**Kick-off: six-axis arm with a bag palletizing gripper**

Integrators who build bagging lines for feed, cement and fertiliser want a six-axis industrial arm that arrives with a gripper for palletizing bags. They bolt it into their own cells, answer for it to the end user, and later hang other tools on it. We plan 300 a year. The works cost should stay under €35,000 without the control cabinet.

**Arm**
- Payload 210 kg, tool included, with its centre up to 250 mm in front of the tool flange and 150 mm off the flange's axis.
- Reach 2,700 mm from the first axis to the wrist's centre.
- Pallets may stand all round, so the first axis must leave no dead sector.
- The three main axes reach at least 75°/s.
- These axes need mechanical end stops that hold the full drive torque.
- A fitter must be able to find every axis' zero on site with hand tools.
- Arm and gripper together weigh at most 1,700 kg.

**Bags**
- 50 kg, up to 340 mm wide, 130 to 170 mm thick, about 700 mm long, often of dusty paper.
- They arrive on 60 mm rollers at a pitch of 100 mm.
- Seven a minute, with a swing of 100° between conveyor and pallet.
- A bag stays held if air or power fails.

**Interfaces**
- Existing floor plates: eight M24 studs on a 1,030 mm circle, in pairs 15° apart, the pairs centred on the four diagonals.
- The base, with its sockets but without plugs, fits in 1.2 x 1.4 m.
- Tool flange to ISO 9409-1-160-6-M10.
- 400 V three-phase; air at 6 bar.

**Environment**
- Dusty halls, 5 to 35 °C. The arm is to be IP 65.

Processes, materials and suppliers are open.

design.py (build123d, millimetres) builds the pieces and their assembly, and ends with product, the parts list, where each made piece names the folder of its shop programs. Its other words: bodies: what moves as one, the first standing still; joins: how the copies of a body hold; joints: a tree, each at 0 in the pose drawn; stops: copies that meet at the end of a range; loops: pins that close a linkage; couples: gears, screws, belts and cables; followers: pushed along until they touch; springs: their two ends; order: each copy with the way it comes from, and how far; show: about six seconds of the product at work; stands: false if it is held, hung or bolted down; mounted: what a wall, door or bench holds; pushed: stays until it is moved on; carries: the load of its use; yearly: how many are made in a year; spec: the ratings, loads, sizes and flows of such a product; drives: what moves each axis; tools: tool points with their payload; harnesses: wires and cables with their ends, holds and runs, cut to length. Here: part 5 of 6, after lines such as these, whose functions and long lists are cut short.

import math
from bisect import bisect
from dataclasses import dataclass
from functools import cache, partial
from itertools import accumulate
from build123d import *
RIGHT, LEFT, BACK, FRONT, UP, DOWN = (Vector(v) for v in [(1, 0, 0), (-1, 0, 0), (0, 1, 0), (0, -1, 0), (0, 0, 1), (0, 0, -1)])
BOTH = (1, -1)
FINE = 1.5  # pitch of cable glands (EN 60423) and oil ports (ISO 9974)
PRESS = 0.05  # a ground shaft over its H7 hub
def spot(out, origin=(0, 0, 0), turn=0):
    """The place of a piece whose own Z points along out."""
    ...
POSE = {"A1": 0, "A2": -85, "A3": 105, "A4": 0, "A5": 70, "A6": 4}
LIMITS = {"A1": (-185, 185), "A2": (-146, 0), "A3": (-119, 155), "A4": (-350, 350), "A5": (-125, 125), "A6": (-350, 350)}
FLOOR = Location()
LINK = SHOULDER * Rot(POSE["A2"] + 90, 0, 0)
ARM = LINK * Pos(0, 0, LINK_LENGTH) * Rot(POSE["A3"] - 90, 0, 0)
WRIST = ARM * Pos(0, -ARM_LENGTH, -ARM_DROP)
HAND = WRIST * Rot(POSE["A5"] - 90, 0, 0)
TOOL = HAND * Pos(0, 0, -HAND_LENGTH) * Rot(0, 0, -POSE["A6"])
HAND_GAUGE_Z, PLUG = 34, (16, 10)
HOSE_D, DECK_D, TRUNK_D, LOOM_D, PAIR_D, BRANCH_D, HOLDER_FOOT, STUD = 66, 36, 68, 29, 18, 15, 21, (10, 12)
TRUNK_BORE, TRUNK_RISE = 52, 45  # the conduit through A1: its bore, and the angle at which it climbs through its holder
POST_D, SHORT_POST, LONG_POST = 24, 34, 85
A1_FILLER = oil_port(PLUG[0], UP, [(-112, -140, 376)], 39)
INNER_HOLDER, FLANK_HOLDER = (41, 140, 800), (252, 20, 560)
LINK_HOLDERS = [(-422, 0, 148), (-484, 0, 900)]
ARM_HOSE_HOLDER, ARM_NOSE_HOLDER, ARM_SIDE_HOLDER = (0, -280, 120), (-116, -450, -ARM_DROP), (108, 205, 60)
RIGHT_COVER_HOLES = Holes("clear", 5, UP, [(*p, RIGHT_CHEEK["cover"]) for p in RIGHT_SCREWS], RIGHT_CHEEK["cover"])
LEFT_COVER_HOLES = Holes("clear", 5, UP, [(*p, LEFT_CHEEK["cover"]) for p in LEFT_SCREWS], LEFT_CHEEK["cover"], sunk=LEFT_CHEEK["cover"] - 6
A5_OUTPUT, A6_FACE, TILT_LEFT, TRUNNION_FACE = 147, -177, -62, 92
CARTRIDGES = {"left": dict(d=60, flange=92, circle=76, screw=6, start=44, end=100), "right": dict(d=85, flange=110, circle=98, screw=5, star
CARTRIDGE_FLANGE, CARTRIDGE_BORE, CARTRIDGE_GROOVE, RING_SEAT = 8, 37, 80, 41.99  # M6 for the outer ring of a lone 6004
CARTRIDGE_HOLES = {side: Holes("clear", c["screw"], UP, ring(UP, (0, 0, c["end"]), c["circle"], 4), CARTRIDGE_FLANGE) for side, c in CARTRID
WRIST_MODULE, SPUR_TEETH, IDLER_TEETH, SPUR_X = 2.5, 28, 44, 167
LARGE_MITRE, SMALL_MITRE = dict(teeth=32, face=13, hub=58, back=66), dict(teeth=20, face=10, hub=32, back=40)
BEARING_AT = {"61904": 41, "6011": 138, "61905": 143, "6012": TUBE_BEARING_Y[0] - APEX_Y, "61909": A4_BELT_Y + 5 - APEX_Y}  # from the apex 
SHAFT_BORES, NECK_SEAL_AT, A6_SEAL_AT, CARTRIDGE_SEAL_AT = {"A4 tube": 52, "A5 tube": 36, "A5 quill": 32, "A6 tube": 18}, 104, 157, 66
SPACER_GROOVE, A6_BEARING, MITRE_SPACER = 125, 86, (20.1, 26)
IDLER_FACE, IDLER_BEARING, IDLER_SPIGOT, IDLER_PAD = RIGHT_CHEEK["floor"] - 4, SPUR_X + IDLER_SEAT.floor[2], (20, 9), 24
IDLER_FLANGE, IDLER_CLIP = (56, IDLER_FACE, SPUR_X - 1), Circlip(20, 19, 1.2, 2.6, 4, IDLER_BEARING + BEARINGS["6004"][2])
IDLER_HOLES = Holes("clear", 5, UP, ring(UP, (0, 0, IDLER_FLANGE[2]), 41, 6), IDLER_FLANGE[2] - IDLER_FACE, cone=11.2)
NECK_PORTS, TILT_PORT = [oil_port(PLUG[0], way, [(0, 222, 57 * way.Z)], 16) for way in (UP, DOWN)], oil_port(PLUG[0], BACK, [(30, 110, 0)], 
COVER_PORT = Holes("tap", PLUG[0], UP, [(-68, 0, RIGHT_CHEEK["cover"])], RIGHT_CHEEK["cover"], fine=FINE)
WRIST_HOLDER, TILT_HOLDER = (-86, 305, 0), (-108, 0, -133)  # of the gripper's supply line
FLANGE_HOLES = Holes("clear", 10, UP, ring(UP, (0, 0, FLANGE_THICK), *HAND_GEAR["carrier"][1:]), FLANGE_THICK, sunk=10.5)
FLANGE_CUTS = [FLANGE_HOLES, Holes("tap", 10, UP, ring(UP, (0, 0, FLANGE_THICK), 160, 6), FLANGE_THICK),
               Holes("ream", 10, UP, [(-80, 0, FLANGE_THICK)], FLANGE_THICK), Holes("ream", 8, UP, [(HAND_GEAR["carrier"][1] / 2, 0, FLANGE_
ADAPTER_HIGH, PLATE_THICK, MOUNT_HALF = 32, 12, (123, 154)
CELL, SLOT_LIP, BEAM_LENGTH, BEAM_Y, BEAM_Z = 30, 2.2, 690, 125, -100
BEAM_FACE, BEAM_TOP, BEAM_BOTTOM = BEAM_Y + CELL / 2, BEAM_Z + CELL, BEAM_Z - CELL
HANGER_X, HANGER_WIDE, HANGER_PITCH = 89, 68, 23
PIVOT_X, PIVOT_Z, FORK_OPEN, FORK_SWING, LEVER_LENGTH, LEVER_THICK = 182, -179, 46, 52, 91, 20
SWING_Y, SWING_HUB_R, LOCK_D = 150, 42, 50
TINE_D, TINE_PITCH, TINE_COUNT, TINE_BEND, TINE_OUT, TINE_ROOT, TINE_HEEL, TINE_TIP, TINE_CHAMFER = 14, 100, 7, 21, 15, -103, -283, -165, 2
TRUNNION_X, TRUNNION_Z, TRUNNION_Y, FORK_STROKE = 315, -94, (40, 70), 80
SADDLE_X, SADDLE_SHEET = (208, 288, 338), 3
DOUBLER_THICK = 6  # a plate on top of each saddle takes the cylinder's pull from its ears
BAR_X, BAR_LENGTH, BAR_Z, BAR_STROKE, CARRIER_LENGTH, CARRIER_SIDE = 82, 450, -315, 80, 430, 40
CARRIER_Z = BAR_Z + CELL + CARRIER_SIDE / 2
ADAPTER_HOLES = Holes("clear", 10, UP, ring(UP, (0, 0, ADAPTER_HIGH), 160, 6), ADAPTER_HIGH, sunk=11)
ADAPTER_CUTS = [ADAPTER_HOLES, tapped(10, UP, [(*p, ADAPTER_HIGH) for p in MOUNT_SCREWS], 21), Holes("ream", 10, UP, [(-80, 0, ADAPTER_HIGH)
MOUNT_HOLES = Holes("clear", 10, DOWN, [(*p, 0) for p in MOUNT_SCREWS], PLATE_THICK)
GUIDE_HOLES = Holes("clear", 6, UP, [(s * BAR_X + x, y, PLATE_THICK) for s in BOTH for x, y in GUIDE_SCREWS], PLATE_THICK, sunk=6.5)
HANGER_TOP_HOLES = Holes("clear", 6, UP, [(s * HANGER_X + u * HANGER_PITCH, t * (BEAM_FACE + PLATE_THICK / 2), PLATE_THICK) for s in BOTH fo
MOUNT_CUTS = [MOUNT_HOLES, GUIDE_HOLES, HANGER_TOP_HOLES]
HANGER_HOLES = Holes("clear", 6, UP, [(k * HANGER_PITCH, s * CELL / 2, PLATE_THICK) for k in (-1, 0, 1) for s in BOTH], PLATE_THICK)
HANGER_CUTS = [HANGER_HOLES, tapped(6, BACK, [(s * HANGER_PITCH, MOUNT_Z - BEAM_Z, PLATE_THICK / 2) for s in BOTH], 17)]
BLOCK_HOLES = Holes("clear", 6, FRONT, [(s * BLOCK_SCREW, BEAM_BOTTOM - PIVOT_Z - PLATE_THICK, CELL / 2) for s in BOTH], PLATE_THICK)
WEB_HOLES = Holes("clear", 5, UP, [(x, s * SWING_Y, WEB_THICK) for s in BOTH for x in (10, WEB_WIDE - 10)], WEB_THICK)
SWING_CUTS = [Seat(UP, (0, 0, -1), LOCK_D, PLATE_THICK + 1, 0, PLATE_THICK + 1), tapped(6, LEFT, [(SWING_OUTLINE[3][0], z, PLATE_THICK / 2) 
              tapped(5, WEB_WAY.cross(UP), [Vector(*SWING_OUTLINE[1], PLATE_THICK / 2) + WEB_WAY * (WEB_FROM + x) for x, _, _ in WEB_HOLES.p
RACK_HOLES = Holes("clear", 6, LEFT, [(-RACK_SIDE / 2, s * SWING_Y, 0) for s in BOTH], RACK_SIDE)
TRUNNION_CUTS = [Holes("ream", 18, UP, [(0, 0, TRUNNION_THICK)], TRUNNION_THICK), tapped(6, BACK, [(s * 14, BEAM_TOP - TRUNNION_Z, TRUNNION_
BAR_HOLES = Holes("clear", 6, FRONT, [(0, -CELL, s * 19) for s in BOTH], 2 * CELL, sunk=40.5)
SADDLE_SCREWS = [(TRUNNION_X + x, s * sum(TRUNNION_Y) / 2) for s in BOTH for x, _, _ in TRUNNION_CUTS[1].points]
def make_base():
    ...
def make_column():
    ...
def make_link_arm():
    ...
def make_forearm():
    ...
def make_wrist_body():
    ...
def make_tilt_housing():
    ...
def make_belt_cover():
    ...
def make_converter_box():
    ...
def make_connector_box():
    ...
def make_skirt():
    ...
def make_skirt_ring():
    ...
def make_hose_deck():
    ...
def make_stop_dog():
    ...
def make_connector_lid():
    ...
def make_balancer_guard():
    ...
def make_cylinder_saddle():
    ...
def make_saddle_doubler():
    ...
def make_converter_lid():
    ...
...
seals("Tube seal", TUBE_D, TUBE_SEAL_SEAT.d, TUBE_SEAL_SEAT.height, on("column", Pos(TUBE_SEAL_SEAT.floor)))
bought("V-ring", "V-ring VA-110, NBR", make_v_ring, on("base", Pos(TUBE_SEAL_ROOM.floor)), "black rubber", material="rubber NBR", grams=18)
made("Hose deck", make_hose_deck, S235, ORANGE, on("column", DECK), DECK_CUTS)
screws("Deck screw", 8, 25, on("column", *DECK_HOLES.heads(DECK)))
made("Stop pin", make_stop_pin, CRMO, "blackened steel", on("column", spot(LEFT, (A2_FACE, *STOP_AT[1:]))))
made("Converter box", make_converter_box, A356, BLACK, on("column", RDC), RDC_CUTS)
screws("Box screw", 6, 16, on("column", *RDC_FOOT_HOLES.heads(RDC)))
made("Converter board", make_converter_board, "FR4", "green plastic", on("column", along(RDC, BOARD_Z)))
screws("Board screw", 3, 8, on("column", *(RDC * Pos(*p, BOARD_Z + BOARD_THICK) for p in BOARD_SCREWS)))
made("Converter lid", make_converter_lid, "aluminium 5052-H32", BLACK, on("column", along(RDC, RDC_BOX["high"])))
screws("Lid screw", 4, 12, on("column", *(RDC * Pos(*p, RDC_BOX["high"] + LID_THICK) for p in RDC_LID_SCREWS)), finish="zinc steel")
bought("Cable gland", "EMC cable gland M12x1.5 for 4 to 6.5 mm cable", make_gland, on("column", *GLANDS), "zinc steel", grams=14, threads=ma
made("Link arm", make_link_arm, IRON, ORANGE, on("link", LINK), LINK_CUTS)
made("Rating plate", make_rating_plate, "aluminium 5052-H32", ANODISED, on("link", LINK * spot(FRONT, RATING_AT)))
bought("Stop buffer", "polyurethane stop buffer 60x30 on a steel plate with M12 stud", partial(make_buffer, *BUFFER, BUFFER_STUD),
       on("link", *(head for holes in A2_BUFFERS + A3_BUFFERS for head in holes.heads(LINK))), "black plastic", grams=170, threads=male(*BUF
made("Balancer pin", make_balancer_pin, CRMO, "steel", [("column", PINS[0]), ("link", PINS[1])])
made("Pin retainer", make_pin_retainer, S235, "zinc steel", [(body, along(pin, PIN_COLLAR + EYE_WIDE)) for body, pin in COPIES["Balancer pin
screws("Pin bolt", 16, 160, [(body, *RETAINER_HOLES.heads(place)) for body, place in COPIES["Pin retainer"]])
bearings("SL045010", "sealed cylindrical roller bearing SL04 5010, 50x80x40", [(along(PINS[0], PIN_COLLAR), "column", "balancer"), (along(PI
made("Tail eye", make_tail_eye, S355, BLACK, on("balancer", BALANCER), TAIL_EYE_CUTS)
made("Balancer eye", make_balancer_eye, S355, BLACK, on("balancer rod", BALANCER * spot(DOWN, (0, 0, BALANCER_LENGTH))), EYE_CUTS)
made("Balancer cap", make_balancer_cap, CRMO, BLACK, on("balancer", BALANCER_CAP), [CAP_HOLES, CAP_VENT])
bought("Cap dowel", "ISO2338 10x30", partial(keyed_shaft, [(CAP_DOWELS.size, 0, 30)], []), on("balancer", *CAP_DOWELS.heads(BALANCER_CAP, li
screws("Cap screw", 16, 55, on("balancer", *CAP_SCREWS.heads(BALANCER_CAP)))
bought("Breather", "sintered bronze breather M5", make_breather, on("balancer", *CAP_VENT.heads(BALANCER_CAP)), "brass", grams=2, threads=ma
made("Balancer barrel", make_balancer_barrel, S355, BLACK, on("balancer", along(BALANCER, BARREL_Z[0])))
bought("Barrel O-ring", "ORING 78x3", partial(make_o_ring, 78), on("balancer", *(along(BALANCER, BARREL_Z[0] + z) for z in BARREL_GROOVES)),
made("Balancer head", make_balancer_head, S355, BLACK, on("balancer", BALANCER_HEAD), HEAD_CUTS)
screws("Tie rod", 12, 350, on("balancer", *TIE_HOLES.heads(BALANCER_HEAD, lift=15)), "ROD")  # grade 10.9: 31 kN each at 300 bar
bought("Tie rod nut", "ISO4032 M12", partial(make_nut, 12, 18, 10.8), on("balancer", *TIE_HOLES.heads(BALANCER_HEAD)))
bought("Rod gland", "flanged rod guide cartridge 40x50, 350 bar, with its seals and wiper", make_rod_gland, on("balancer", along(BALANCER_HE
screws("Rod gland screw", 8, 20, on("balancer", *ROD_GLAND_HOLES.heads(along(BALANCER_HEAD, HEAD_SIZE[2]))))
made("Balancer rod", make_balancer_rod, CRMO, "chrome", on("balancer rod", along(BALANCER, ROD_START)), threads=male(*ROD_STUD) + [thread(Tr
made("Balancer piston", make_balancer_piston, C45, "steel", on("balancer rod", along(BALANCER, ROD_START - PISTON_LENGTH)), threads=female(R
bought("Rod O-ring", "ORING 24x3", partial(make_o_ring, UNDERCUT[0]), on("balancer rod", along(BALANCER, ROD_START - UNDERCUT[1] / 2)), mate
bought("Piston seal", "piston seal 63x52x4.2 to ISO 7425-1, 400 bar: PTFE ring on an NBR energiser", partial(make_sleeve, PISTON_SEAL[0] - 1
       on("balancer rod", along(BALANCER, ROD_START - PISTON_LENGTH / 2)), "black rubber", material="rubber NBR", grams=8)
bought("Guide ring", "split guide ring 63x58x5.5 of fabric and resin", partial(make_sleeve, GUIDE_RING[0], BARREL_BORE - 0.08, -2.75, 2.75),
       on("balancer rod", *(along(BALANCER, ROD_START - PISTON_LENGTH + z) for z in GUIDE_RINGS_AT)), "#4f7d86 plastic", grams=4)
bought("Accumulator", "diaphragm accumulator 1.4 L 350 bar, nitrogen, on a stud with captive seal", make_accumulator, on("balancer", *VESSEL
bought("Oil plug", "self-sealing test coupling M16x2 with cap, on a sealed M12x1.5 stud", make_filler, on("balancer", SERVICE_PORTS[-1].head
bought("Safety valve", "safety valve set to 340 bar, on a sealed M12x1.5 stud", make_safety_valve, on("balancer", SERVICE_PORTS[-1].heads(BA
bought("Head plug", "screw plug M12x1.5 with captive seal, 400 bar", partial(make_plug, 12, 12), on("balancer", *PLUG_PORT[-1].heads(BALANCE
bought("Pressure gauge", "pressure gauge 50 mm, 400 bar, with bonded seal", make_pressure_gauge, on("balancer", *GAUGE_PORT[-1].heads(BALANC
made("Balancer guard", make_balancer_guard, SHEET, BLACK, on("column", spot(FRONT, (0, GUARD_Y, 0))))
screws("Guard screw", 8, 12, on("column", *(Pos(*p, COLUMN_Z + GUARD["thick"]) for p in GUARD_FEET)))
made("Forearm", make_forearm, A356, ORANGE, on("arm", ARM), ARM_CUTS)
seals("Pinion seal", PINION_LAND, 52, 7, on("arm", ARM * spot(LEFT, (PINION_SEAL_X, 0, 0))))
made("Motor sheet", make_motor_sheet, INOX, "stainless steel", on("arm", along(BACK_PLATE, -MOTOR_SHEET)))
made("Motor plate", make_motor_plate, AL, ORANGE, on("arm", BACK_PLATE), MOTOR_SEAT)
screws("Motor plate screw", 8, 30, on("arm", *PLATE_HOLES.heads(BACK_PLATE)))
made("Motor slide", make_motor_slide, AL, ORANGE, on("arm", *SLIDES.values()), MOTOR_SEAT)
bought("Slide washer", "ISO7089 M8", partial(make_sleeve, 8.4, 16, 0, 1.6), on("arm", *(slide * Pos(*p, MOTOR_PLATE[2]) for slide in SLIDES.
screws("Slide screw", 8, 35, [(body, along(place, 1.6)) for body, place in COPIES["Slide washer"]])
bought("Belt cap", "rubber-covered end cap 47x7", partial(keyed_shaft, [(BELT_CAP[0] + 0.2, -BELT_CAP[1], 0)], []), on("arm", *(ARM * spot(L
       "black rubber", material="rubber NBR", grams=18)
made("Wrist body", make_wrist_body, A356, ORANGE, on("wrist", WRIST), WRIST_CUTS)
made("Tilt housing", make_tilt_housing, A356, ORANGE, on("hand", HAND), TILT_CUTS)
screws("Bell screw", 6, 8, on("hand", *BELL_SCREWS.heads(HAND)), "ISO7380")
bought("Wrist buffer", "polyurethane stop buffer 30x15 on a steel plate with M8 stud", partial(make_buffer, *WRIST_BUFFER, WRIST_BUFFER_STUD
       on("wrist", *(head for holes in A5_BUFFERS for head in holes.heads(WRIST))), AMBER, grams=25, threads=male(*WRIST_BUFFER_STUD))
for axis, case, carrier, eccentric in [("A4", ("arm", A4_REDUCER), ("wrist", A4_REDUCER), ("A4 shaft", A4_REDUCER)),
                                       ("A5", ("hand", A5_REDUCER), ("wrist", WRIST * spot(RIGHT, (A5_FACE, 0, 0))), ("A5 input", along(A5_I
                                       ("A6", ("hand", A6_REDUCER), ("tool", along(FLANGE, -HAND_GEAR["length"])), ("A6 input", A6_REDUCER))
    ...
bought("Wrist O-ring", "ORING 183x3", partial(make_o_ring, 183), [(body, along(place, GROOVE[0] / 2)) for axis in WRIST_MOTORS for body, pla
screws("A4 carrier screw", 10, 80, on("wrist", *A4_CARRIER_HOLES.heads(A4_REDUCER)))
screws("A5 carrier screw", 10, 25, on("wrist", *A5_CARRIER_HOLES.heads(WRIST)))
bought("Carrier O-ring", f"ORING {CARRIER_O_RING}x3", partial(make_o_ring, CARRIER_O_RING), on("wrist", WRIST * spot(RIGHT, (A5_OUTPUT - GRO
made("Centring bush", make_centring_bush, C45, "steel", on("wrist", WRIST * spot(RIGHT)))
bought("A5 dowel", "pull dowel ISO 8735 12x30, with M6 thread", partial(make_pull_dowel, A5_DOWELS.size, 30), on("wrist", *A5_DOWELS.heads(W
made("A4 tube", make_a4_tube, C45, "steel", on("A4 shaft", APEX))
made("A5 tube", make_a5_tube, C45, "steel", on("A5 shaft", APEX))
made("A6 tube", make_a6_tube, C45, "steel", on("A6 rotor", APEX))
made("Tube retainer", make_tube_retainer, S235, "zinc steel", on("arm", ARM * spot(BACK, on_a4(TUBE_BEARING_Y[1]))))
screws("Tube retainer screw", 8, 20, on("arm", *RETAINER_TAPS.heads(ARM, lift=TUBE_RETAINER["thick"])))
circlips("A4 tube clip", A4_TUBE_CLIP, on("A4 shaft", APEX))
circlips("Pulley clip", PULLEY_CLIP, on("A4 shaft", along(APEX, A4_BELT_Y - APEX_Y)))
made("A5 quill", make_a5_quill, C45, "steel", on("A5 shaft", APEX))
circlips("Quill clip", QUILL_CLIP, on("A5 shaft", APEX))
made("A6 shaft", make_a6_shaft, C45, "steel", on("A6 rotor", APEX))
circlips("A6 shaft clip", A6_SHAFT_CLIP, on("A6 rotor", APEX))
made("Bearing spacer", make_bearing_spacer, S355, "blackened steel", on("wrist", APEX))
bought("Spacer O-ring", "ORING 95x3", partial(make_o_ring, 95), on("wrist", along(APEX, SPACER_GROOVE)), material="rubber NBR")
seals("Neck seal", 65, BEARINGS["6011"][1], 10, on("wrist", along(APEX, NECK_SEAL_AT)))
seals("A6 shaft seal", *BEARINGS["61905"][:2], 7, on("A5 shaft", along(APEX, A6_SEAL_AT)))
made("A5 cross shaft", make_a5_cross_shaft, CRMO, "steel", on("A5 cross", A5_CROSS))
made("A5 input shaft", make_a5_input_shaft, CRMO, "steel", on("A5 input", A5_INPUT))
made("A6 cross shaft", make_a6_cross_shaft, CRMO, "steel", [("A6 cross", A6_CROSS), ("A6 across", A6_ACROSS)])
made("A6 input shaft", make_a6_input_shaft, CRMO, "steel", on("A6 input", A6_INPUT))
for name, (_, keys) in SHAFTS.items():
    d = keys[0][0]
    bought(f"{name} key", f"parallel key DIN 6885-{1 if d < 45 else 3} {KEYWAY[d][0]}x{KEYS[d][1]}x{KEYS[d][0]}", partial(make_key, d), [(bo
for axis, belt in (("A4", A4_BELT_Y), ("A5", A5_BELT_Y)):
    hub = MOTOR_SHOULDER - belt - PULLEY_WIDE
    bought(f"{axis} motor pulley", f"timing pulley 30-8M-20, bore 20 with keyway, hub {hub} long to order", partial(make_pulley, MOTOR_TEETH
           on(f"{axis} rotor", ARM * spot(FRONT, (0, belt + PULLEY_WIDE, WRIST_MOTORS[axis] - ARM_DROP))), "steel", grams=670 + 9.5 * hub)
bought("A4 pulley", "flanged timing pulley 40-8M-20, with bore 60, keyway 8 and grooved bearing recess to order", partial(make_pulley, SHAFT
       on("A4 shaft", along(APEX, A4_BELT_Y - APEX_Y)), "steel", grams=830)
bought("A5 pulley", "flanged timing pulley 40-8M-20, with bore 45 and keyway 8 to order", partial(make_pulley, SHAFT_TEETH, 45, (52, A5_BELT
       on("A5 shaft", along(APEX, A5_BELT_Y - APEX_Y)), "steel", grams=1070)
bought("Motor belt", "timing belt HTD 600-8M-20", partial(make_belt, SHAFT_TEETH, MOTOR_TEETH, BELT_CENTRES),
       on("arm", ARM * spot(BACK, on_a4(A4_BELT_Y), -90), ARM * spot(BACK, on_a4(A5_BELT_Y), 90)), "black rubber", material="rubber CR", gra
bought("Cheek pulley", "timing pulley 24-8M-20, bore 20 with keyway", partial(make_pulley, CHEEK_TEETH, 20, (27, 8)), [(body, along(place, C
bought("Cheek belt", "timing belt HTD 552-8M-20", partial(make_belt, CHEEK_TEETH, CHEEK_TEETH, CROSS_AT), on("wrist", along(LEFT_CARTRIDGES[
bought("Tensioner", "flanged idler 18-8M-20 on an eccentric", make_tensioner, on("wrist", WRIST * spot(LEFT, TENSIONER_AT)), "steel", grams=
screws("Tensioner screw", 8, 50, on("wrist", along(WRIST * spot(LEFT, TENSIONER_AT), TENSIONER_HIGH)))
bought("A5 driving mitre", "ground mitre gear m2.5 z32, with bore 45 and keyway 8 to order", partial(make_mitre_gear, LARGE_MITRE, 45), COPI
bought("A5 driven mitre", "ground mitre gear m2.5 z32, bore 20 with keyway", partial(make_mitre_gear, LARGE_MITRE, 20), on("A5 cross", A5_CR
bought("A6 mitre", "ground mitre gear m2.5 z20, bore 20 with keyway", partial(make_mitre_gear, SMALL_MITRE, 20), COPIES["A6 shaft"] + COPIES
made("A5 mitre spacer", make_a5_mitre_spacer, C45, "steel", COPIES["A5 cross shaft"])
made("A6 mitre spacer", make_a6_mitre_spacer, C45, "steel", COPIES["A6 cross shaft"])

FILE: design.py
made("A6 input spacer", make_a6_input_spacer, C45, "steel", COPIES["A6 input shaft"])
bought("Mitre shim", "shim washer 20x25x1", partial(make_sleeve, MITRE_SPACER[0], 25, 0, 1), on("A6 rotor", along(APEX, SMALL_MITRE["back"])), "steel", grams=1.4)
made("A5 cartridge", make_a5_cartridge, C45, "blackened steel", on("wrist", RIGHT_CARTRIDGE))
made("A6 cartridge", make_a6_cartridge, C45, "blackened steel", on("wrist", *LEFT_CARTRIDGES))
seals("Cartridge seal", 27, CARTRIDGE_BORE, 7, on("wrist", *(along(place, CARTRIDGE_SEAL_AT) for place in LEFT_CARTRIDGES)))
bought("Cartridge O-ring", "ORING 55x3", partial(make_o_ring, 55), on("wrist", *(along(place, CARTRIDGE_GROOVE) for place in LEFT_CARTRIDGES)), material="rubber NBR")
screws("A5 cartridge screw", 5, 16, on("wrist", *CARTRIDGE_HOLES["right"].heads(RIGHT_CARTRIDGE)))
screws("A6 cartridge screw", 6, 20, on("wrist", *CARTRIDGE_HOLES["left"].heads(*LEFT_CARTRIDGES)))
made("Spur gear", make_spur_gear, CASE, "steel", [("A5 cross", along(A5_CROSS, SPUR_X)), ("A5 input", along(A5_INPUT, SPUR_X))])
made("Idler gear", make_idler_gear, CASE, "steel", on("A5 idler", along(IDLER, SPUR_X)))
made("Idler pin", make_idler_pin, CRMO, "steel", on("wrist", IDLER_PIN))
screws("Idler screw", 5, 12, on("wrist", *IDLER_HOLES.heads(IDLER_PIN)), "ISO10642")
circlips("Idler clip", IDLER_CLIP, on("wrist", IDLER_PIN))
bearings("6004", "ball bearing 6004-2RS C3, 20x42x12",
         [(along(place, z), body, "wrist") for name, side in (("A5 cross shaft", "right"), ("A6 cross shaft", "left")) for body, place in COPIES[name]
          for z in (CARTRIDGES[side]["start"], CARTRIDGES[side]["end"] - 12)] + [(along(IDLER, IDLER_BEARING), "wrist", "A5 idler"), (along(A6_INPUT, A6_BEARING), "A6 input", "hand")], 69)
bearings("6012", "ball bearing 6012-2RS C3, 60x95x18", [(along(APEX, BEARING_AT["6012"]), "A4 shaft", "arm")], 420)
bearings("16012", "ball bearing 16012 C3, 60x95x11", [(along(A6_ACROSS, -TILT_LEFT - 18), "wrist", "hand")], 280)
seals("Trunnion seal", 60, 95, 7, on("hand", along(A6_ACROSS, -TILT_LEFT - 7)))
bearings("6309", "ball bearing 6309, 45x100x25", [(along(APEX, LARGE_MITRE["back"]), "A5 shaft", "wrist")], 830)
bearings("6011", "ball bearing 6011-2RS C3, 55x90x18", [(along(APEX, BEARING_AT["6011"]), "A5 shaft", "wrist")], 390)
bearings("61904", "ball bearing 61904 C3, 20x37x9", [(along(APEX, BEARING_AT["61904"]), "A6 rotor", "A5 shaft")], 38)
bearings("61905", "ball bearing 61905 C3, 25x42x9", [(along(APEX, BEARING_AT["61905"]), "A6 rotor", "A5 shaft")], 45)
bearings("61909", "ball bearing 61909-2RS C3, 45x68x12", [(along(APEX, BEARING_AT["61909"]), "A5 shaft", "A4 shaft")], 130)
made("Gear cover", make_gear_cover, AL, ORANGE, on("wrist", GEAR_COVER), [COVER_PORT])
made("Belt cover", make_belt_cover, A356, ORANGE, on("wrist", BELT_COVER))
screws("Gear cover screw", 5, 16, on("wrist", *RIGHT_COVER_HOLES.heads(GEAR_COVER)))
screws("Belt cover screw", 5, 16, on("wrist", *LEFT_COVER_HOLES.heads(BELT_COVER)))
made("Tool flange", make_tool_flange, CRMO, "blackened steel", on("tool", FLANGE), FLANGE_CUTS)
screws("Flange screw", 10, 20, on("tool", *FLANGE_HOLES.heads(FLANGE)))

# Oil plugs, zeroing gauges, hose and cable holders
bought("Screw plug", "magnetic screw plug M16x1.5 with captive seal", partial(make_plug, *PLUG),
       on("column", *A1_FILLER[-1].heads(FLOOR)) + on("wrist", *(head for _, holes in NECK_PORTS for head in holes.heads(WRIST)), *COVER_PORT.heads(GEAR_COVER)) + on("hand", *TILT_PORT[-1].heads(HAND)),
       "zinc steel", grams=24, threads=male(*PLUG, FINE))
FEELERS = [(f"{axis} feeler", place) for axis, (_, place) in GAUGES.items()]
made("Gauge cartridge", make_gauge_cartridge, C45, "zinc steel", list(GAUGES.values()), threads=male(*STUD))
made("Main feeler", make_main_feeler, INOX, "stainless steel", FEELERS[:3])
made("Wrist feeler", make_wrist_feeler, INOX, "stainless steel", FEELERS[3:])
made("Feeler spring", make_feeler_spring, INOX, "stainless steel", [(body, along(place, SPRING_SEAT)) for body, place in GAUGES.values()])
bought("Feeler clip", "DIN6799 3.2", partial(make_e_clip, *FEELER_CLIP), [(body, along(place, z + 0.02)) for z, _ in CLIP_GROOVES for body, place in FEELERS])
made("Short post", make_short_post, C45, "blackened steel", [("column", DECK_SPOTS[3]), ("link", LINK * spot(LEFT, LINK_HOLDERS[0])), ("wrist", WRIST * spot(LEFT, WRIST_HOLDER))],
     threads=male(*STUD) + female(STUD[0], SHORT_POST, POST_TAP))
made("Long post", make_long_post, C45, "blackened steel", on("column", *DECK_SPOTS[:2]), threads=male(*STUD) + female(STUD[0], LONG_POST, POST_TAP))

for name, d, stud, copies in [("Hose holder", HOSE_D, STUD, HOSE_HOLDERS), ("Trunk holder", TRUNK_D, STUD, on("column", spot(LEFT, INNER_HOLDER, -TRUNK_RISE))), ("Branch holder", BRANCH_D, STUD, BRANCH_HOLDERS),
                              ("Loom holder", LOOM_D, STUD, on("arm", ARM * spot(RIGHT, ARM_SIDE_HOLDER, -30))), ("Flank holder", PAIR_D, STUD, on("column", spot(RIGHT, FLANK_HOLDER, 130))),
                              ("Deck holder", DECK_D, STUD, on("column", DECK_SPOTS[0] * Pos(0, 0, LONG_POST))), ("Tool holder", BRANCH_D, (6, 8), on("tool", TOOL_HOLDER * Rot(0, 0, 90)))]:
    bought(name, f"split conduit clamp {d} with rubber insert and M{stud[0]} stud", partial(make_holder, d, stud), copies, "black plastic", grams=3 * d, threads=male(*stud))

# Gripper
made("Tool adapter", make_tool_adapter, AL, ANODISED, on("tool", ADAPTER), ADAPTER_CUTS)
bought("Flange dowel", "ISO2338 10x24", partial(keyed_shaft, [(10, 0, 24)], []), on("tool", ADAPTER * Pos(-80, 0, -12)))
screws("Adapter screw", 10, 35, on("tool", *ADAPTER_HOLES.heads(ADAPTER)))
made("Mount plate", make_mount_plate, AL, ANODISED, on("tool", MOUNT), MOUNT_CUTS)
screws("Mount screw", 10, 30, on("tool", *MOUNT_HOLES.heads(MOUNT)))
made("Hanger plate", make_hanger_plate, AL, ANODISED, on("tool", *HANGERS), HANGER_CUTS)
screws("Hanger top screw", 6, 20, on("tool", *HANGER_TOP_HOLES.heads(MOUNT)))
screws("Hanger screw", 6, 20, on("tool", *HANGER_HOLES.heads(*HANGERS)))
made("Cross beam", make_cross_beam, PROFILE, ANODISED, on("tool", *(TOOL * spot(RIGHT, (0, s * BEAM_Y, BEAM_Z)) for s in (-1, 1))))
bought("Nut strip", "slot 8 nut strip, 3 x M6", partial(make_slot_nut, HANGER_PITCH, 3), on("tool", *(hanger * Pos(0, s * CELL / 2, 0) for hanger in HANGERS for s in BOTH)),
       "zinc steel", grams=38, threads=slot_nut_holes(HANGER_PITCH, 3).threads())
bought("Slot nut", "slot 8 nut M6", partial(make_slot_nut, 0, 1),
       on("tool", *BLOCK_HOLES.heads(*BLOCKS, lift=-PLATE_THICK), *SADDLE_TOPS, *SADDLE_FRONTS, TOOL_HOLDER, *VALVE_HOLES.heads(VALVES, lift=-4), *REGULATOR_HOLES.heads(REGULATOR, lift=-4)),
       "zinc steel", grams=10, threads=slot_nut_holes(0, 1).threads())
made("Bearing block", make_bearing_block, AL, ANODISED, on("tool", *BLOCKS))
screws("Block screw", 6, 20, on("tool", *BLOCK_HOLES.heads(*BLOCKS)))
bearings("6005", "BEARING 6005", [(along(block, CELL - 12), f"{side} fork", "tool") for block, side in zip(BLOCKS, ["right", "right", "left", "left"])])
made("Pivot shaft", make_pivot_shaft, C45, YELLOW, both("fork", LEVERS))
bought("Lever key", "parallel key DIN 6885 12x8x18", partial(make_key, 40), both("fork", LEVERS), "steel", grams=12)
made("Fork lever", make_fork_lever, C45, YELLOW, both("fork", LEVERS, Pos(0, 0, -LEVER_THICK / 2)))
made("Swing plate", make_swing_plate, "aluminium 7075-T6", YELLOW, both("fork", FORKS, *(spot(FRONT, (0, s * SWING_Y + PLATE_THICK / 2, 0)) for s in BOTH)), SWING_CUTS)
bought("Locking assembly", "keyless locking assembly 25x50x20 with eight M6 screws, 340 N m", make_locking_assembly,
       both("fork", FORKS, *(spot(way, way * (SWING_Y + PLATE_THICK / 2)) for way in (BACK, FRONT))), "steel", grams=230)
made("Fork web", make_fork_web, SHEET, DARK, both("fork", FORKS, WEB))
screws("Web screw", 5, 16, both("fork", FORKS, *WEB_HOLES.heads(WEB)))
made("Tine rack", make_tine_rack, INOX, "stainless steel", both("fork", FORKS, *RACKS))
made("Tine", make_tine, INOX, "stainless steel", both("fork", FORKS, *(Pos(0, TINE_PITCH * (k - TINE_COUNT // 2), 0) for k in range(TINE_COUNT))))
screws("Rack screw", 6, 35, both("fork", FORKS, *RACK_HOLES.heads(*RACKS)), finish="stainless steel")
made("Cylinder saddle", make_cylinder_saddle, SHEET, BLACK, both("tool", SIDES, Pos(0, 0, BEAM_TOP)))
made("Saddle doubler", make_saddle_doubler, S355, BLACK, both("tool", SIDES, Pos(0, 0, BEAM_TOP + SADDLE_SHEET)))
screws("Saddle screw", 6, 16, on("tool", *(along(place, SADDLE_SHEET + DOUBLER_THICK) for place in SADDLE_TOPS)))
bought("Clamp lever", "adjustable clamping lever M6x10", make_clamp_lever, on("tool", *(along(place, SADDLE_SHEET + 0.1) for place in SADDLE_FRONTS)), "black plastic", grams=40, threads=male(6, 10))
made("Trunnion block", make_trunnion_block, AL, ANODISED, both("tool", SIDES, *(spot(FRONT, (TRUNNION_X, y, TRUNNION_Z)) for y in (TRUNNION_Y[1], -TRUNNION_Y[0]))), TRUNNION_CUTS)
bought("Trunnion bush", "PTFE-lined steel bush 16x18x20", partial(make_sleeve, 16, 18 + PRESS, 0, 20),
       both("tool", SIDES, *(spot(BACK * s, (TRUNNION_X, s * TRUNNION_Y[0], TRUNNION_Z)) for s in BOTH)), "steel", grams=8)
screws("Trunnion screw", 6, 20, both("tool", SIDES, *(Pos(*p, BEAM_TOP + SADDLE_SHEET + DOUBLER_THICK) for p in SADDLE_SCREWS)))
# With the fork shut, a sprung bolt in the cylinder's cap locks the piston until the opening air lifts it: lock and air hold 240 N m, where a swung bag asks 115
FORK_UNIT = "pneumatic cylinder 50 x 80, 6 bar, with a 2,000 N end lock at the cap, trunnions, clevis and two end switches"
BAR_UNIT = "guided pneumatic cylinder 32 x 80, 6 bar"
bought("Fork cylinder", FORK_UNIT, make_fork_cylinder, both("cylinder", CYLINDERS), ANODISED, grams=950)
bought("Fork piston", FORK_UNIT, make_fork_piston, both("piston", CLEVISES), "chrome", grams=750)
bought("Clevis pin", "clevis pin 12x45 with groove", make_clevis_pin, both("piston", CLEVISES, spot(FRONT)), "zinc steel", grams=45)
bought("Clevis clip", "DIN6799 9", partial(make_e_clip, 9, 18.5, 1.1), both("piston", CLEVISES, spot(BACK, (0, 20.07, 0))))
bought("Bar cylinder", BAR_UNIT, make_guide_cylinder, both("tool", GUIDES), DARK, grams=1500, threads=GUIDE_TAPS.threads())
bought("Bar yoke", BAR_UNIT, make_guide_yoke, both("bar", SIDES, Pos(BAR_X, 0, CARRIER_Z + CARRIER_SIDE / 2)), "steel", grams=1100, threads=YOKE_TAPS.threads())
screws("Bar cylinder screw", 6, 16, on("tool", *GUIDE_HOLES.heads(MOUNT)))
made("Bar carrier", make_bar_carrier, PROFILE, ANODISED, both("bar", BARS, Pos(0, CARRIER_Z - BAR_Z, 0)))
made("Press bar", make_press_bar, PROFILE, "#2b2d30 paint", both("bar", BARS))
screws("Bar screw", 6, 70, both("bar", BARS, *BAR_HOLES.heads(Location())))
bought("End cap", "profile end cap 30x60 with ribbed pegs", make_end_cap, both("bar", BARS, *(Pos(0, s * CELL / 2, BAR_LENGTH / 2) for s in BOTH)), "#3f4456 plastic", material="PA6", grams=7)
# Without current the forks are shut and the bars are up. The bars are lowered at 1.5 bar, 120 N each: at 6 bar they would push the bag through the forks
bought("Valve terminal", "valve terminal, four 5/2 solenoid valves 24 V 1 W, with check valve, restrictors, regulator plates for the bars and switch inputs",
       make_valve_terminal, on("tool", VALVES), "black plastic", grams=700)
bought("Regulator", "filter regulator G1/4 with gauge and bracket", make_regulator, on("tool", REGULATOR), ANODISED, grams=320)
screws("Pneumatics screw", 6, 12, on("tool", *VALVE_HOLES.heads(VALVES), *REGULATOR_HOLES.heads(REGULATOR)))


def places(name):
    return [place for _, place in COPIES[name]]


if __name__ == "__main__":
    assembly = Compound(children=[
        *[place * make_base() for place in places("Base")],  # Base
        *[place * make_skirt_ring() for place in places("Skirt ring")],  # Skirt ring
        *[place * make_skirt() for place in places("Skirt")],  # Skirt
        *[place * MAKERS["Skirt screw"]() for place in places("Skirt screw")],  # Skirt screw
        *[place * MAKERS["Rear skirt screw"]() for place in places("Rear skirt screw")],  # Rear skirt screw
        *[place * make_cable_tube() for place in places("Cable tube")],  # Cable tube
        *[place * make_stop_rod() for place in places("Stop rod")],  # Stop rod
        *[place * MAKERS["Stop rod clip"]() for place in places("Stop rod clip")],  # Stop rod clip
        *[place * make_stop_sleeve() for place in places("Stop sleeve")],  # Stop sleeve
        *[place * MAKERS["Ring buffer"]() for place in places("Ring buffer")],  # Ring buffer
        *[place * make_crush_cup() for place in places("Crush cup")],  # Crush cup
        *[place * make_stop_dog() for place in places("Stop dog")],  # Stop dog
        *[place * make_connector_box() for place in places("Connector box")],  # Connector box
        *[place * make_connector_lid() for place in places("Connector lid")],  # Connector lid
        *[place * MAKERS["Connector box screw"]() for place in places("Connector box screw")],  # Connector box screw
        *[place * MAKERS["Connector lid screw"]() for place in places("Connector lid screw")],  # Connector lid screw
        *[place * MAKERS["Earth washer"]() for place in places("Earth washer")],  # Earth washer
        *[place * MAKERS["Earth screw"]() for place in places("Earth screw")],  # Earth screw
        *[place * MAKERS["Motor socket"]() for place in places("Motor socket")],  # Motor socket
        *[place * MAKERS["Cable entry"]() for place in places("Cable entry")],  # Cable entry
        *[place * MAKERS["Socket screw"]() for place in places("Socket screw")],  # Socket screw
        *[place * MAKERS["Data socket"]() for place in places("Data socket")],  # Data socket
        *[place * MAKERS["Signal socket"]() for place in places("Signal socket")],  # Signal socket
        *[place * MAKERS["Air inlet"]() for place in places("Air inlet")],  # Air inlet
        *[place * MAKERS["A1 reducer case"]() for place in places("A1 reducer case")],  # A1 reducer case
        *[place * MAKERS["A1 reducer carrier"]() for place in places("A1 reducer carrier")],  # A1 reducer carrier
        *[place * MAKERS["A1 main bearing"]() for place in places("A1 main bearing")],  # A1 main bearing
        *[place * MAKERS["A1 centre gear"]() for place in places("A1 centre gear")],  # A1 centre gear
        *[place * MAKERS["A1 pinion bearing"]() for place in places("A1 pinion bearing")],  # A1 pinion bearing
        *[place * MAKERS["A1 O-ring"]() for place in places("A1 O-ring")],  # A1 O-ring
        *[place * MAKERS["A1 case screw"]() for place in places("A1 case screw")],  # A1 case screw
        *[place * MAKERS["A2 reducer case"]() for place in places("A2 reducer case")],  # A2 reducer case
        *[place * MAKERS["A2 reducer carrier"]() for place in places("A2 reducer carrier")],  # A2 reducer carrier
        *[place * MAKERS["A2 main bearing"]() for place in places("A2 main bearing")],  # A2 main bearing
        *[place * MAKERS["A2 crank gear"]() for place in places("A2 crank gear")],  # A2 crank gear
        *[place * MAKERS["A2 O-ring"]() for place in places("A2 O-ring")],  # A2 O-ring
        *[place * MAKERS["A2 case screw"]() for place in places("A2 case screw")],  # A2 case screw
        *[place * MAKERS["A3 reducer case"]() for place in places("A3 reducer case")],  # A3 reducer case
        *[place * MAKERS["A3 reducer carrier"]() for place in places("A3 reducer carrier")],  # A3 reducer carrier
        *[place * MAKERS["A3 main bearing"]() for place in places("A3 main bearing")],  # A3 main bearing
        *[place * MAKERS["A3 crank gear"]() for place in places("A3 crank gear")],  # A3 crank gear
        *[place * MAKERS["A3 O-ring"]() for place in places("A3 O-ring")],  # A3 O-ring
        *[place * MAKERS["A3 case screw"]() for place in places("A3 case screw")],  # A3 case screw
        *[place * MAKERS["Dog screw"]() for place in places("Dog screw")],  # Dog screw
        *[place * MAKERS["Hub seal"]() for place in places("Hub seal")],  # Hub seal
        *[place * MAKERS["A1 carrier screw"]() for place in places("A1 carrier screw")],  # A1 carrier screw
        *[place * MAKERS["A2 carrier screw"]() for place in places("A2 carrier screw")],  # A2 carrier screw
        *[place * MAKERS["A3 carrier screw"]() for place in places("A3 carrier screw")],  # A3 carrier screw
        *[place * MAKERS["Main motor"]() for place in places("Main motor")],  # Main motor
        *[place * MAKERS["Main rotor"]() for place in places("Main rotor")],  # Main rotor
        *[place * MAKERS["Main stator"]() for place in places("Main stator")],  # Main stator
        *[place * MAKERS["Main brake"]() for place in places("Main brake")],  # Main brake
        *[place * MAKERS["Main resolver"]() for place in places("Main resolver")],  # Main resolver
        *[place * MAKERS["Main motor screw"]() for place in places("Main motor screw")],  # Main motor screw
        *[place * MAKERS["Wrist motor"]() for place in places("Wrist motor")],  # Wrist motor
        *[place * MAKERS["Wrist rotor"]() for place in places("Wrist rotor")],  # Wrist rotor
        *[place * MAKERS["Wrist stator"]() for place in places("Wrist stator")],  # Wrist stator
        *[place * MAKERS["Wrist brake"]() for place in places("Wrist brake")],  # Wrist brake
        *[place * MAKERS["Wrist resolver"]() for place in places("Wrist resolver")],  # Wrist resolver
        *[place * MAKERS["Wrist motor screw"]() for place in places("Wrist motor screw")],  # Wrist motor screw
        *[place * make_input_pinion() for place in places("Input pinion")],  # Input pinion
        *[place * make_elbow_pinion() for place in places("Elbow pinion")],  # Elbow pinion
        *[place * make_column() for place in places("Column")],  # Column
        *[place * MAKERS["Tube seal"]() for place in places("Tube seal")],  # Tube seal
        *[place * MAKERS["V-ring"]() for place in places("V-ring")],  # V-ring
        *[place * make_hose_deck() for place in places("Hose deck")],  # Hose deck
        *[place * MAKERS["Deck screw"]() for place in places("Deck screw")],  # Deck screw
        *[place * make_stop_pin() for place in places("Stop pin")],  # Stop pin
        *[place * make_converter_box() for place in places("Converter box")],  # Converter box
        *[place * MAKERS["Box screw"]() for place in places("Box screw")],  # Box screw
        *[place * make_converter_board() for place in places("Converter board")],  # Converter board
        *[place * MAKERS["Board screw"]() for place in places("Board screw")],  # Board screw
        *[place * make_converter_lid() for place in places("Converter lid")],  # Converter lid
        *[place * MAKERS["Lid screw"]() for place in places("Lid screw")],  # Lid screw
        *[place * MAKERS["Cable gland"]() for place in places("Cable gland")],  # Cable gland
        *[place * make_link_arm() for place in places("Link arm")],  # Link arm
        *[place * make_rating_plate() for place in places("Rating plate")],  # Rating plate
        *[place * MAKERS["Stop buffer"]() for place in places("Stop buffer")],  # Stop buffer
        *[place * make_balancer_pin() for place in places("Balancer pin")],  # Balancer pin
        *[place * make_pin_retainer() for place in places("Pin retainer")],  # Pin retainer
        *[place * MAKERS["Pin bolt"]() for place in places("Pin bolt")],  # Pin bolt
        *[place * MAKERS["Bearing SL045010 inner"]() for place in places("Bearing SL045010 inner")],  # Bearing SL045010 inner
        *[place * MAKERS["Bearing SL045010 outer"]() for place in places("Bearing SL045010 outer")],  # Bearing SL045010 outer
        *[place * make_tail_eye() for place in places("Tail eye")],  # Tail eye
        *[place * make_balancer_eye() for place in places("Balancer eye")],  # Balancer eye
        *[place * make_balancer_cap() for place in places("Balancer cap")],  # Balancer cap
        *[place * MAKERS["Cap dowel"]() for place in places("Cap dowel")],  # Cap dowel
        *[place * MAKERS["Cap screw"]() for place in places("Cap screw")],  # Cap screw
        *[place * MAKERS["Breather"]() for place in places("Breather")],  # Breather
        *[place * make_balancer_barrel() for place in places("Balancer barrel")],  # Balancer barrel
        *[place * MAKERS["Barrel O-ring"]() for place in places("Barrel O-ring")],  # Barrel O-ring
        *[place * make_balancer_head() for place in places("Balancer head")],  # Balancer head
        *[place * MAKERS["Tie rod"]() for place in places("Tie rod")],  # Tie rod
        *[place * MAKERS["Tie rod nut"]() for place in places("Tie rod nut")],  # Tie rod nut
        *[place * MAKERS["Rod gland"]() for place in places("Rod gland")],  # Rod gland
        *[place * MAKERS["Rod gland screw"]() for place in places("Rod gland screw")],  # Rod gland screw
        *[place * make_balancer_rod() for place in places("Balancer rod")],  # Balancer rod
        *[place * make_balancer_piston() for place in places("Balancer piston")],  # Balancer piston
        *[place * MAKERS["Rod O-ring"]() for place in places("Rod O-ring")],  # Rod O-ring
        *[place * MAKERS["Piston seal"]() for place in places("Piston seal")],  # Piston seal
        *[place * MAKERS["Guide ring"]() for place in places("Guide ring")],  # Guide ring
        *[place * MAKERS["Accumulator"]() for place in places("Accumulator")],  # Accumulator
        *[place * MAKERS["Oil plug"]() for place in places("Oil plug")],  # Oil plug
        *[place * MAKERS["Safety valve"]() for place in places("Safety valve")],  # Safety valve
        *[place * MAKERS["Head plug"]() for place in places("Head plug")],  # Head plug
        *[place * MAKERS["Pressure gauge"]() for place in places("Pressure gauge")],  # Pressure gauge
        *[place * make_balancer_guard() for place in places("Balancer guard")],  # Balancer guard
        *[place * MAKERS["Guard screw"]() for place in places("Guard screw")],  # Guard screw
        *[place * make_forearm() for place in places("Forearm")],  # Forearm
        *[place * MAKERS["Pinion seal"]() for place in places("Pinion seal")],  # Pinion seal
        *[place * make_motor_sheet() for place in places("Motor sheet")],  # Motor sheet
        *[place * make_motor_plate() for place in places("Motor plate")],  # Motor plate
        *[place * MAKERS["Motor plate screw"]() for place in places("Motor plate screw")],  # Motor plate screw
        *[place * make_motor_slide() for place in places("Motor slide")],  # Motor slide
        *[place * MAKERS["Slide washer"]() for place in places("Slide washer")],  # Slide washer
        *[place * MAKERS["Slide screw"]() for place in places("Slide screw")],  # Slide screw
        *[place * MAKERS["Belt cap"]() for place in places("Belt cap")],  # Belt cap
        *[place * make_wrist_body() for place in places("Wrist body")],  # Wrist body
        *[place * make_tilt_housing() for place in places("Tilt housing")],  # Tilt housing
        *[place * MAKERS["Bell screw"]() for place in places("Bell screw")],  # Bell screw
        *[place * MAKERS["Wrist buffer"]() for place in places("Wrist buffer")],  # Wrist buffer
        *[place * MAKERS["A4 reducer case"]() for place in places("A4 reducer case")],  # A4 reducer case
        *[place * MAKERS["A4 reducer carrier"]() for place in places("A4 reducer carrier")],  # A4 reducer carrier
        *[place * MAKERS["A4 eccentric"]() for place in places("A4 eccentric")],  # A4 eccentric
        *[place * MAKERS["A4 case screw"]() for place in places("A4 case screw")],  # A4 case screw
        *[place * MAKERS["A5 reducer case"]() for place in places("A5 reducer case")],  # A5 reducer case
        *[place * MAKERS["A5 reducer carrier"]() for place in places("A5 reducer carrier")],  # A5 reducer carrier
        *[place * MAKERS["A5 eccentric"]() for place in places("A5 eccentric")],  # A5 eccentric
        *[place * MAKERS["A5 case screw"]() for place in places("A5 case screw")],  # A5 case screw
        *[place * MAKERS["A6 reducer case"]() for place in places("A6 reducer case")],  # A6 reducer case
        *[place * MAKERS["A6 reducer carrier"]() for place in places("A6 reducer carrier")],  # A6 reducer carrier
        *[place * MAKERS["A6 eccentric"]() for place in places("A6 eccentric")],  # A6 eccentric
        *[place * MAKERS["A6 case screw"]() for place in places("A6 case screw")],  # A6 case screw
        *[place * MAKERS["Wrist O-ring"]() for place in places("Wrist O-ring")],  # Wrist O-ring
        *[place * MAKERS["A4 carrier screw"]() for place in places("A4 carrier screw")],  # A4 carrier screw
        *[place * MAKERS["A5 carrier screw"]() for place in places("A5 carrier screw")],  # A5 carrier screw
        *[place * MAKERS["Carrier O-ring"]() for place in places("Carrier O-ring")],  # Carrier O-ring
        *[place * make_centring_bush() for place in places("Centring bush")],  # Centring bush
        *[place * MAKERS["A5 dowel"]() for place in places("A5 dowel")],  # A5 dowel
        *[place * make_a4_tube() for place in places("A4 tube")],  # A4 tube
        *[place * make_a5_tube() for place in places("A5 tube")],  # A5 tube
        *[place * make_a6_tube() for place in places("A6 tube")],  # A6 tube
        *[place * make_tube_retainer() for place in places("Tube retainer")],  # Tube retainer
        *[place * MAKERS["Tube retainer screw"]() for place in places("Tube retainer screw")],  # Tube retainer screw
        *[place * MAKERS["A4 tube clip"]() for place in places("A4 tube clip")],  # A4 tube clip
        *[place * MAKERS["Pulley clip"]() for place in places("Pulley clip")],  # Pulley clip
        *[place * make_a5_quill() for place in places("A5 quill")],  # A5 quill
        *[place * MAKERS["Quill clip"]() for place in places("Quill clip")],  # Quill clip
        *[place * make_a6_shaft() for place in places("A6 shaft")],  # A6 shaft
        *[place * MAKERS["A6 shaft clip"]() for place in places("A6 shaft clip")],  # A6 shaft clip
        *[place * make_bearing_spacer() for place in places("Bearing spacer")],  # Bearing spacer
        *[place * MAKERS["Spacer O-ring"]() for place in places("Spacer O-ring")],  # Spacer O-ring
        *[place * MAKERS["Neck seal"]() for place in places("Neck seal")],  # Neck seal
        *[place * MAKERS["A6 shaft seal"]() for place in places("A6 shaft seal")],  # A6 shaft seal
        *[place * make_a5_cross_shaft() for place in places("A5 cross shaft")],  # A5 cross shaft
        *[place * make_a5_input_shaft() for place in places("A5 input shaft")],  # A5 input shaft
        *[place * make_a6_cross_shaft() for place in places("A6 cross shaft")],  # A6 cross shaft
        *[place * make_a6_input_shaft() for place in places("A6 input shaft")],  # A6 input shaft
        *[place * MAKERS["A4 tube key"]() for place in places("A4 tube key")],  # A4 tube key
        *[place * MAKERS["A5 tube key"]() for place in places("A5 tube key")],  # A5 tube key
        *[place * MAKERS["A5 quill key"]() for place in places("A5 quill key")],  # A5 quill key
        *[place * MAKERS["A6 shaft key"]() for place in places("A6 shaft key")],  # A6 shaft key
        *[place * MAKERS["A5 cross shaft key"]() for place in places("A5 cross shaft key")],  # A5 cross shaft key
        *[place * MAKERS["A5 input shaft key"]() for place in places("A5 input shaft key")],  # A5 input shaft key
        *[place * MAKERS["A6 cross shaft key"]() for place in places("A6 cross shaft key")],  # A6 cross shaft key
        *[place * MAKERS["A6 input shaft key"]() for place in places("A6 input shaft key")],  # A6 input shaft key
        *[place * MAKERS["A4 motor pulley"]() for place in places("A4 motor pulley")],  # A4 motor pulley
        *[place * MAKERS["A5 motor pulley"]() for place in places("A5 motor pulley")],  # A5 motor pulley
        *[place * MAKERS["A4 pulley"]() for place in places("A4 pulley")],  # A4 pulley
        *[place * MAKERS["A5 pulley"]() for place in places("A5 pulley")],  # A5 pulley
        *[place * MAKERS["Motor belt"]() for place in places("Motor belt")],  # Motor belt
        *[place * MAKERS["Cheek pulley"]() for place in places("Cheek pulley")],  # Cheek pulley
        *[place * MAKERS["Cheek belt"]() for place in places("Cheek belt")],  # Cheek belt
        *[place * MAKERS["Tensioner"]() for place in places("Tensioner")],  # Tensioner
        *[place * MAKERS["Tensioner screw"]() for place in places("Tensioner screw")],  # Tensioner screw
        *[place * MAKERS["A5 driving mitre"]() for place in places("A5 driving mitre")],  # A5 driving mitre
        *[place * MAKERS["A5 driven mitre"]() for place in places("A5 driven mitre")],  # A5 driven mitre
        *[place * MAKERS["A6 mitre"]() for place in places("A6 mitre")],  # A6 mitre
        *[place * make_a5_mitre_spacer() for place in places("A5 mitre spacer")],  # A5 mitre spacer
        *[place * make_a6_mitre_spacer() for place in places("A6 mitre spacer")],  # A6 mitre spacer
        *[place * make_a6_input_spacer() for place in places("A6 input spacer")],  # A6 input spacer
        *[place * MAKERS["Mitre shim"]() for place in places("Mitre shim")],  # Mitre shim
        *[place * make_a5_cartridge() for place in places("A5 cartridge")],  # A5 cartridge
        *[place * make_a6_cartridge() for place in places("A6 cartridge")],  # A6 cartridge
        *[place * MAKERS["Cartridge seal"]() for place in places("Cartridge seal")],  # Cartridge seal
        *[place * MAKERS["Cartridge O-ring"]() for place in places("Cartridge O-ring")],  # Cartridge O-ring
        *[place * MAKERS["A5 cartridge screw"]() for place in places("A5 cartridge screw")],  # A5 cartridge screw
        *[place * MAKERS["A6 cartridge screw"]() for place in places("A6 cartridge screw")],  # A6 cartridge screw
        *[place * make_spur_gear() for place in places("Spur gear")],  # Spur gear
        *[place * make_idler_gear() for place in places("Idler gear")],  # Idler gear
        *[place * make_idler_pin() for place in places("Idler pin")],  # Idler pin
        *[place * MAKERS["Idler screw"]() for place in places("Idler screw")],  # Idler screw
        *[place * MAKERS["Idler clip"]() for place in places("Idler clip")],  # Idler clip
        *[place * MAKERS["Bearing 6004 inner"]() for place in places("Bearing 6004 inner")],  # Bearing 6004 inner
        *[place * MAKERS["Bearing 6004 outer"]() for place in places("Bearing 6004 outer")],  # Bearing 6004 outer
        *[place * MAKERS["Bearing 6012 inner"]() for place in places("Bearing 6012 inner")],  # Bearing 6012 inner
        *[place * MAKERS["Bearing 6012 outer"]() for place in places("Bearing 6012 outer")],  # Bearing 6012 outer
        *[place * MAKERS["Bearing 16012 inner"]() for place in places("Bearing 16012 inner")],  # Bearing 16012 inner
        *[place * MAKERS["Bearing 16012 outer"]() for place in places("Bearing 16012 outer")],  # Bearing 16012 outer
        *[place * MAKERS["Trunnion seal"]() for place in places("Trunnion seal")],  # Trunnion seal
        *[place * MAKERS["Bearing 6309 inner"]() for place in places("Bearing 6309 inner")],  # Bearing 6309 inner
        *[place * MAKERS["Bearing 6309 outer"]() for place in places("Bearing 6309 outer")],  # Bearing 6309 outer
        *[place * MAKERS["Bearing 6011 inner"]() for place in places("Bearing 6011 inner")],  # Bearing 6011 inner
        *[place * MAKERS["Bearing 6011 outer"]() for place in places("Bearing 6011 outer")],  # Bearing 6011 outer
        *[place * MAKERS["Bearing 61904 inner"]() for place in places("Bearing 61904 inner")],  # Bearing 61904 inner
        *[place * MAKERS["Bearing 61904 outer"]() for place in places("Bearing 61904 outer")],  # Bearing 61904 outer
        *[place * MAKERS["Bearing 61905 inner"]() for place in places("Bearing 61905 inner")],  # Bearing 61905 inner
        *[place * MAKERS["Bearing 61905 outer"]() for place in places("Bearing 61905 outer")],  # Bearing 61905 outer
        *[place * MAKERS["Bearing 61909 inner"]() for place in places("Bearing 61909 inner")],  # Bearing 61909 inner
        *[place * MAKERS["Bearing 61909 outer"]() for place in places("Bearing 61909 outer")],  # Bearing 61909 outer
        *[place * make_gear_cover() for place in places("Gear cover")],  # Gear cover
        *[place * make_belt_cover() for place in places("Belt cover")],  # Belt cover
        *[place * MAKERS["Gear cover screw"]() for place in places("Gear cover screw")],  # Gear cover screw
        *[place * MAKERS["Belt cover screw"]() for place in places("Belt cover screw")],  # Belt cover screw
        *[place * make_tool_flange() for place in places("Tool flange")],  # Tool flange
        *[place * MAKERS["Flange screw"]() for place in places("Flange screw")],  # Flange screw
        *[place * MAKERS["Screw plug"]() for place in places("Screw plug")],  # Screw plug
        *[place * make_gauge_cartridge() for place in places("Gauge cartridge")],  # Gauge cartridge
        *[place * make_main_feeler() for place in places("Main feeler")],  # Main feeler
        *[place * make_wrist_feeler() for place in places("Wrist feeler")],  # Wrist feeler
        *[place * make_feeler_spring() for place in places("Feeler spring")],  # Feeler spring
        *[place * MAKERS["Feeler clip"]() for place in places("Feeler clip")],  # Feeler clip
        *[place * make_short_post() for place in places("Short post")],  # Short post
        *[place * make_long_post() for place in places("Long post")],  # Long post
        *[place * MAKERS["Hose holder"]() for place in places("Hose holder")],  # Hose holder
        *[place * MAKERS["Trunk holder"]() for place in places("Trunk holder")],  # Trunk holder
        *[place * MAKERS["Branch holder"]() for place in places("Branch holder")],  # Branch holder
        *[place * MAKERS["Loom holder"]() for place in places("Loom holder")],  # Loom holder
        *[place * MAKERS["Flank holder"]() for place in places("Flank holder")],  # Flank holder
        *[place * MAKERS["Deck holder"]() for place in places("Deck holder")],  # Deck holder
        *[place * MAKERS["Tool holder"]() for place in places("Tool holder")],  # Tool holder
        *[place * make_tool_adapter() for place in places("Tool adapter")],  # Tool adapter
        *[place * MAKERS["Flange dowel"]() for place in places("Flange dowel")],  # Flange dowel
        *[place * MAKERS["Adapter screw"]() for place in places("Adapter screw")],  # Adapter screw
        *[place * make_mount_plate() for place in places("Mount plate")],  # Mount plate
        *[place * MAKERS["Mount screw"]() for place in places("Mount screw")],  # Mount screw
        *[place * make_hanger_plate() for place in places("Hanger plate")],  # Hanger plate
        *[place * MAKERS["Hanger top screw"]() for place in places("Hanger top screw")],  # Hanger top screw
        *[place * MAKERS["Hanger screw"]() for place in places("Hanger screw")],  # Hanger screw
        *[place * make_cross_beam() for place in places("Cross beam")],  # Cross beam
        *[place * MAKERS["Nut strip"]() for place in places("Nut strip")],  # Nut strip
        *[place * MAKERS["Slot nut"]() for place in places("Slot nut")],  # Slot nut
        *[place * make_bearing_block() for place in places("Bearing block")],  # Bearing block
        *[place * MAKERS["Block screw"]() for place in places("Block screw")],  # Block screw
        *[place * MAKERS["Bearing 6005 inner"]() for place in places("Bearing 6005 inner")],  # Bearing 6005 inner
        *[place * MAKERS["Bearing 6005 outer"]() for place in places("Bearing 6005 outer")],  # Bearing 6005 outer
        *[place * make_pivot_shaft() for place in places("Pivot shaft")],  # Pivot shaft
        *[place * MAKERS["Lever key"]() for place in places("Lever key")],  # Lever key
        *[place * make_fork_lever() for place in places("Fork lever")],  # Fork lever
        *[place * make_swing_plate() for place in places("Swing plate")],  # Swing plate
        *[place * MAKERS["Locking assembly"]() for place in places("Locking assembly")],  # Locking assembly
        *[place * make_fork_web() for place in places("Fork web")],  # Fork web
        *[place * MAKERS["Web screw"]() for place in places("Web screw")],  # Web screw
        *[place * make_tine_rack() for place in places("Tine rack")],  # Tine rack
        *[place * make_tine() for place in places("Tine")],  # Tine
        *[place * MAKERS["Rack screw"]() for place in places("Rack screw")],  # Rack screw
        *[place * make_cylinder_saddle() for place in places("Cylinder saddle")],  # Cylinder saddle
        *[place * make_saddle_doubler() for place in places("Saddle doubler")],  # Saddle doubler
        *[place * MAKERS["Saddle screw"]() for place in places("Saddle screw")],  # Saddle screw
        *[place * MAKERS["Clamp lever"]() for place in places("Clamp lever")],  # Clamp lever
        *[place * make_trunnion_block() for place in places("Trunnion block")],  # Trunnion block
        *[place * MAKERS["Trunnion bush"]() for place in places("Trunnion bush")],  # Trunnion bush
        *[place * MAKERS["Trunnion screw"]() for place in places("Trunnion screw")],  # Trunnion screw
        *[place * MAKERS["Fork cylinder"]() for place in places("Fork cylinder")],  # Fork cylinder
        *[place * MAKERS["Fork piston"]() for place in places("Fork piston")],  # Fork piston
        *[place * MAKERS["Clevis pin"]() for place in places("Clevis pin")],  # Clevis pin
        *[place * MAKERS["Clevis clip"]() for place in places("Clevis clip")],  # Clevis clip
        *[place * MAKERS["Bar cylinder"]() for place in places("Bar cylinder")],  # Bar cylinder
        *[place * MAKERS["Bar yoke"]() for place in places("Bar yoke")],  # Bar yoke
        *[place * MAKERS["Bar cylinder screw"]() for place in places("Bar cylinder screw")],  # Bar cylinder screw
        *[place * make_bar_carrier() for place in places("Bar carrier")],  # Bar carrier
        *[place * make_press_bar() for place in places("Press bar")],  # Press bar
        *[place * MAKERS["Bar screw"]() for place in places("Bar screw")],  # Bar screw
        *[place * MAKERS["End cap"]() for place in places("End cap")],  # End cap
        *[place * MAKERS["Valve terminal"]() for place in places("Valve terminal")],  # Valve terminal
        *[place * MAKERS["Regulator"]() for place in places("Regulator")],  # Regulator
        *[place * MAKERS["Pneumatics screw"]() for place in places("Pneumatics screw")],  # Pneumatics screw
    ])

# ================================================================ Joints and drives
def every(*names):
    return [f"{name}-{k}" for name in names for k in range(1, len(COPIES[name]) + 1)]


def some(name, *numbers):
    return [f"{name}-{k}" for k in numbers]


def record(copy):
    name, _, k = copy.rpartition("-")
    return COPIES[name][int(k) - 1]


def of(body, *names):
    return [copy for copy in every(*names) if record(copy)[0] == body]


def hinge(name, parent, child, frame, way=UP, **details):
    return {"name": name, "type": "hinge", "on": parent, "moves": child, "at": list(frame.position), "axis": list(own(frame, way)), **details}


def shaft(body, parent, frame):
    return hinge(body, parent, body, frame)

def main_axis(axis, parent, child, frame, way):
    return hinge(axis, parent, child, frame, way, range=[limit - POSE[axis] for limit in LIMITS[axis]])
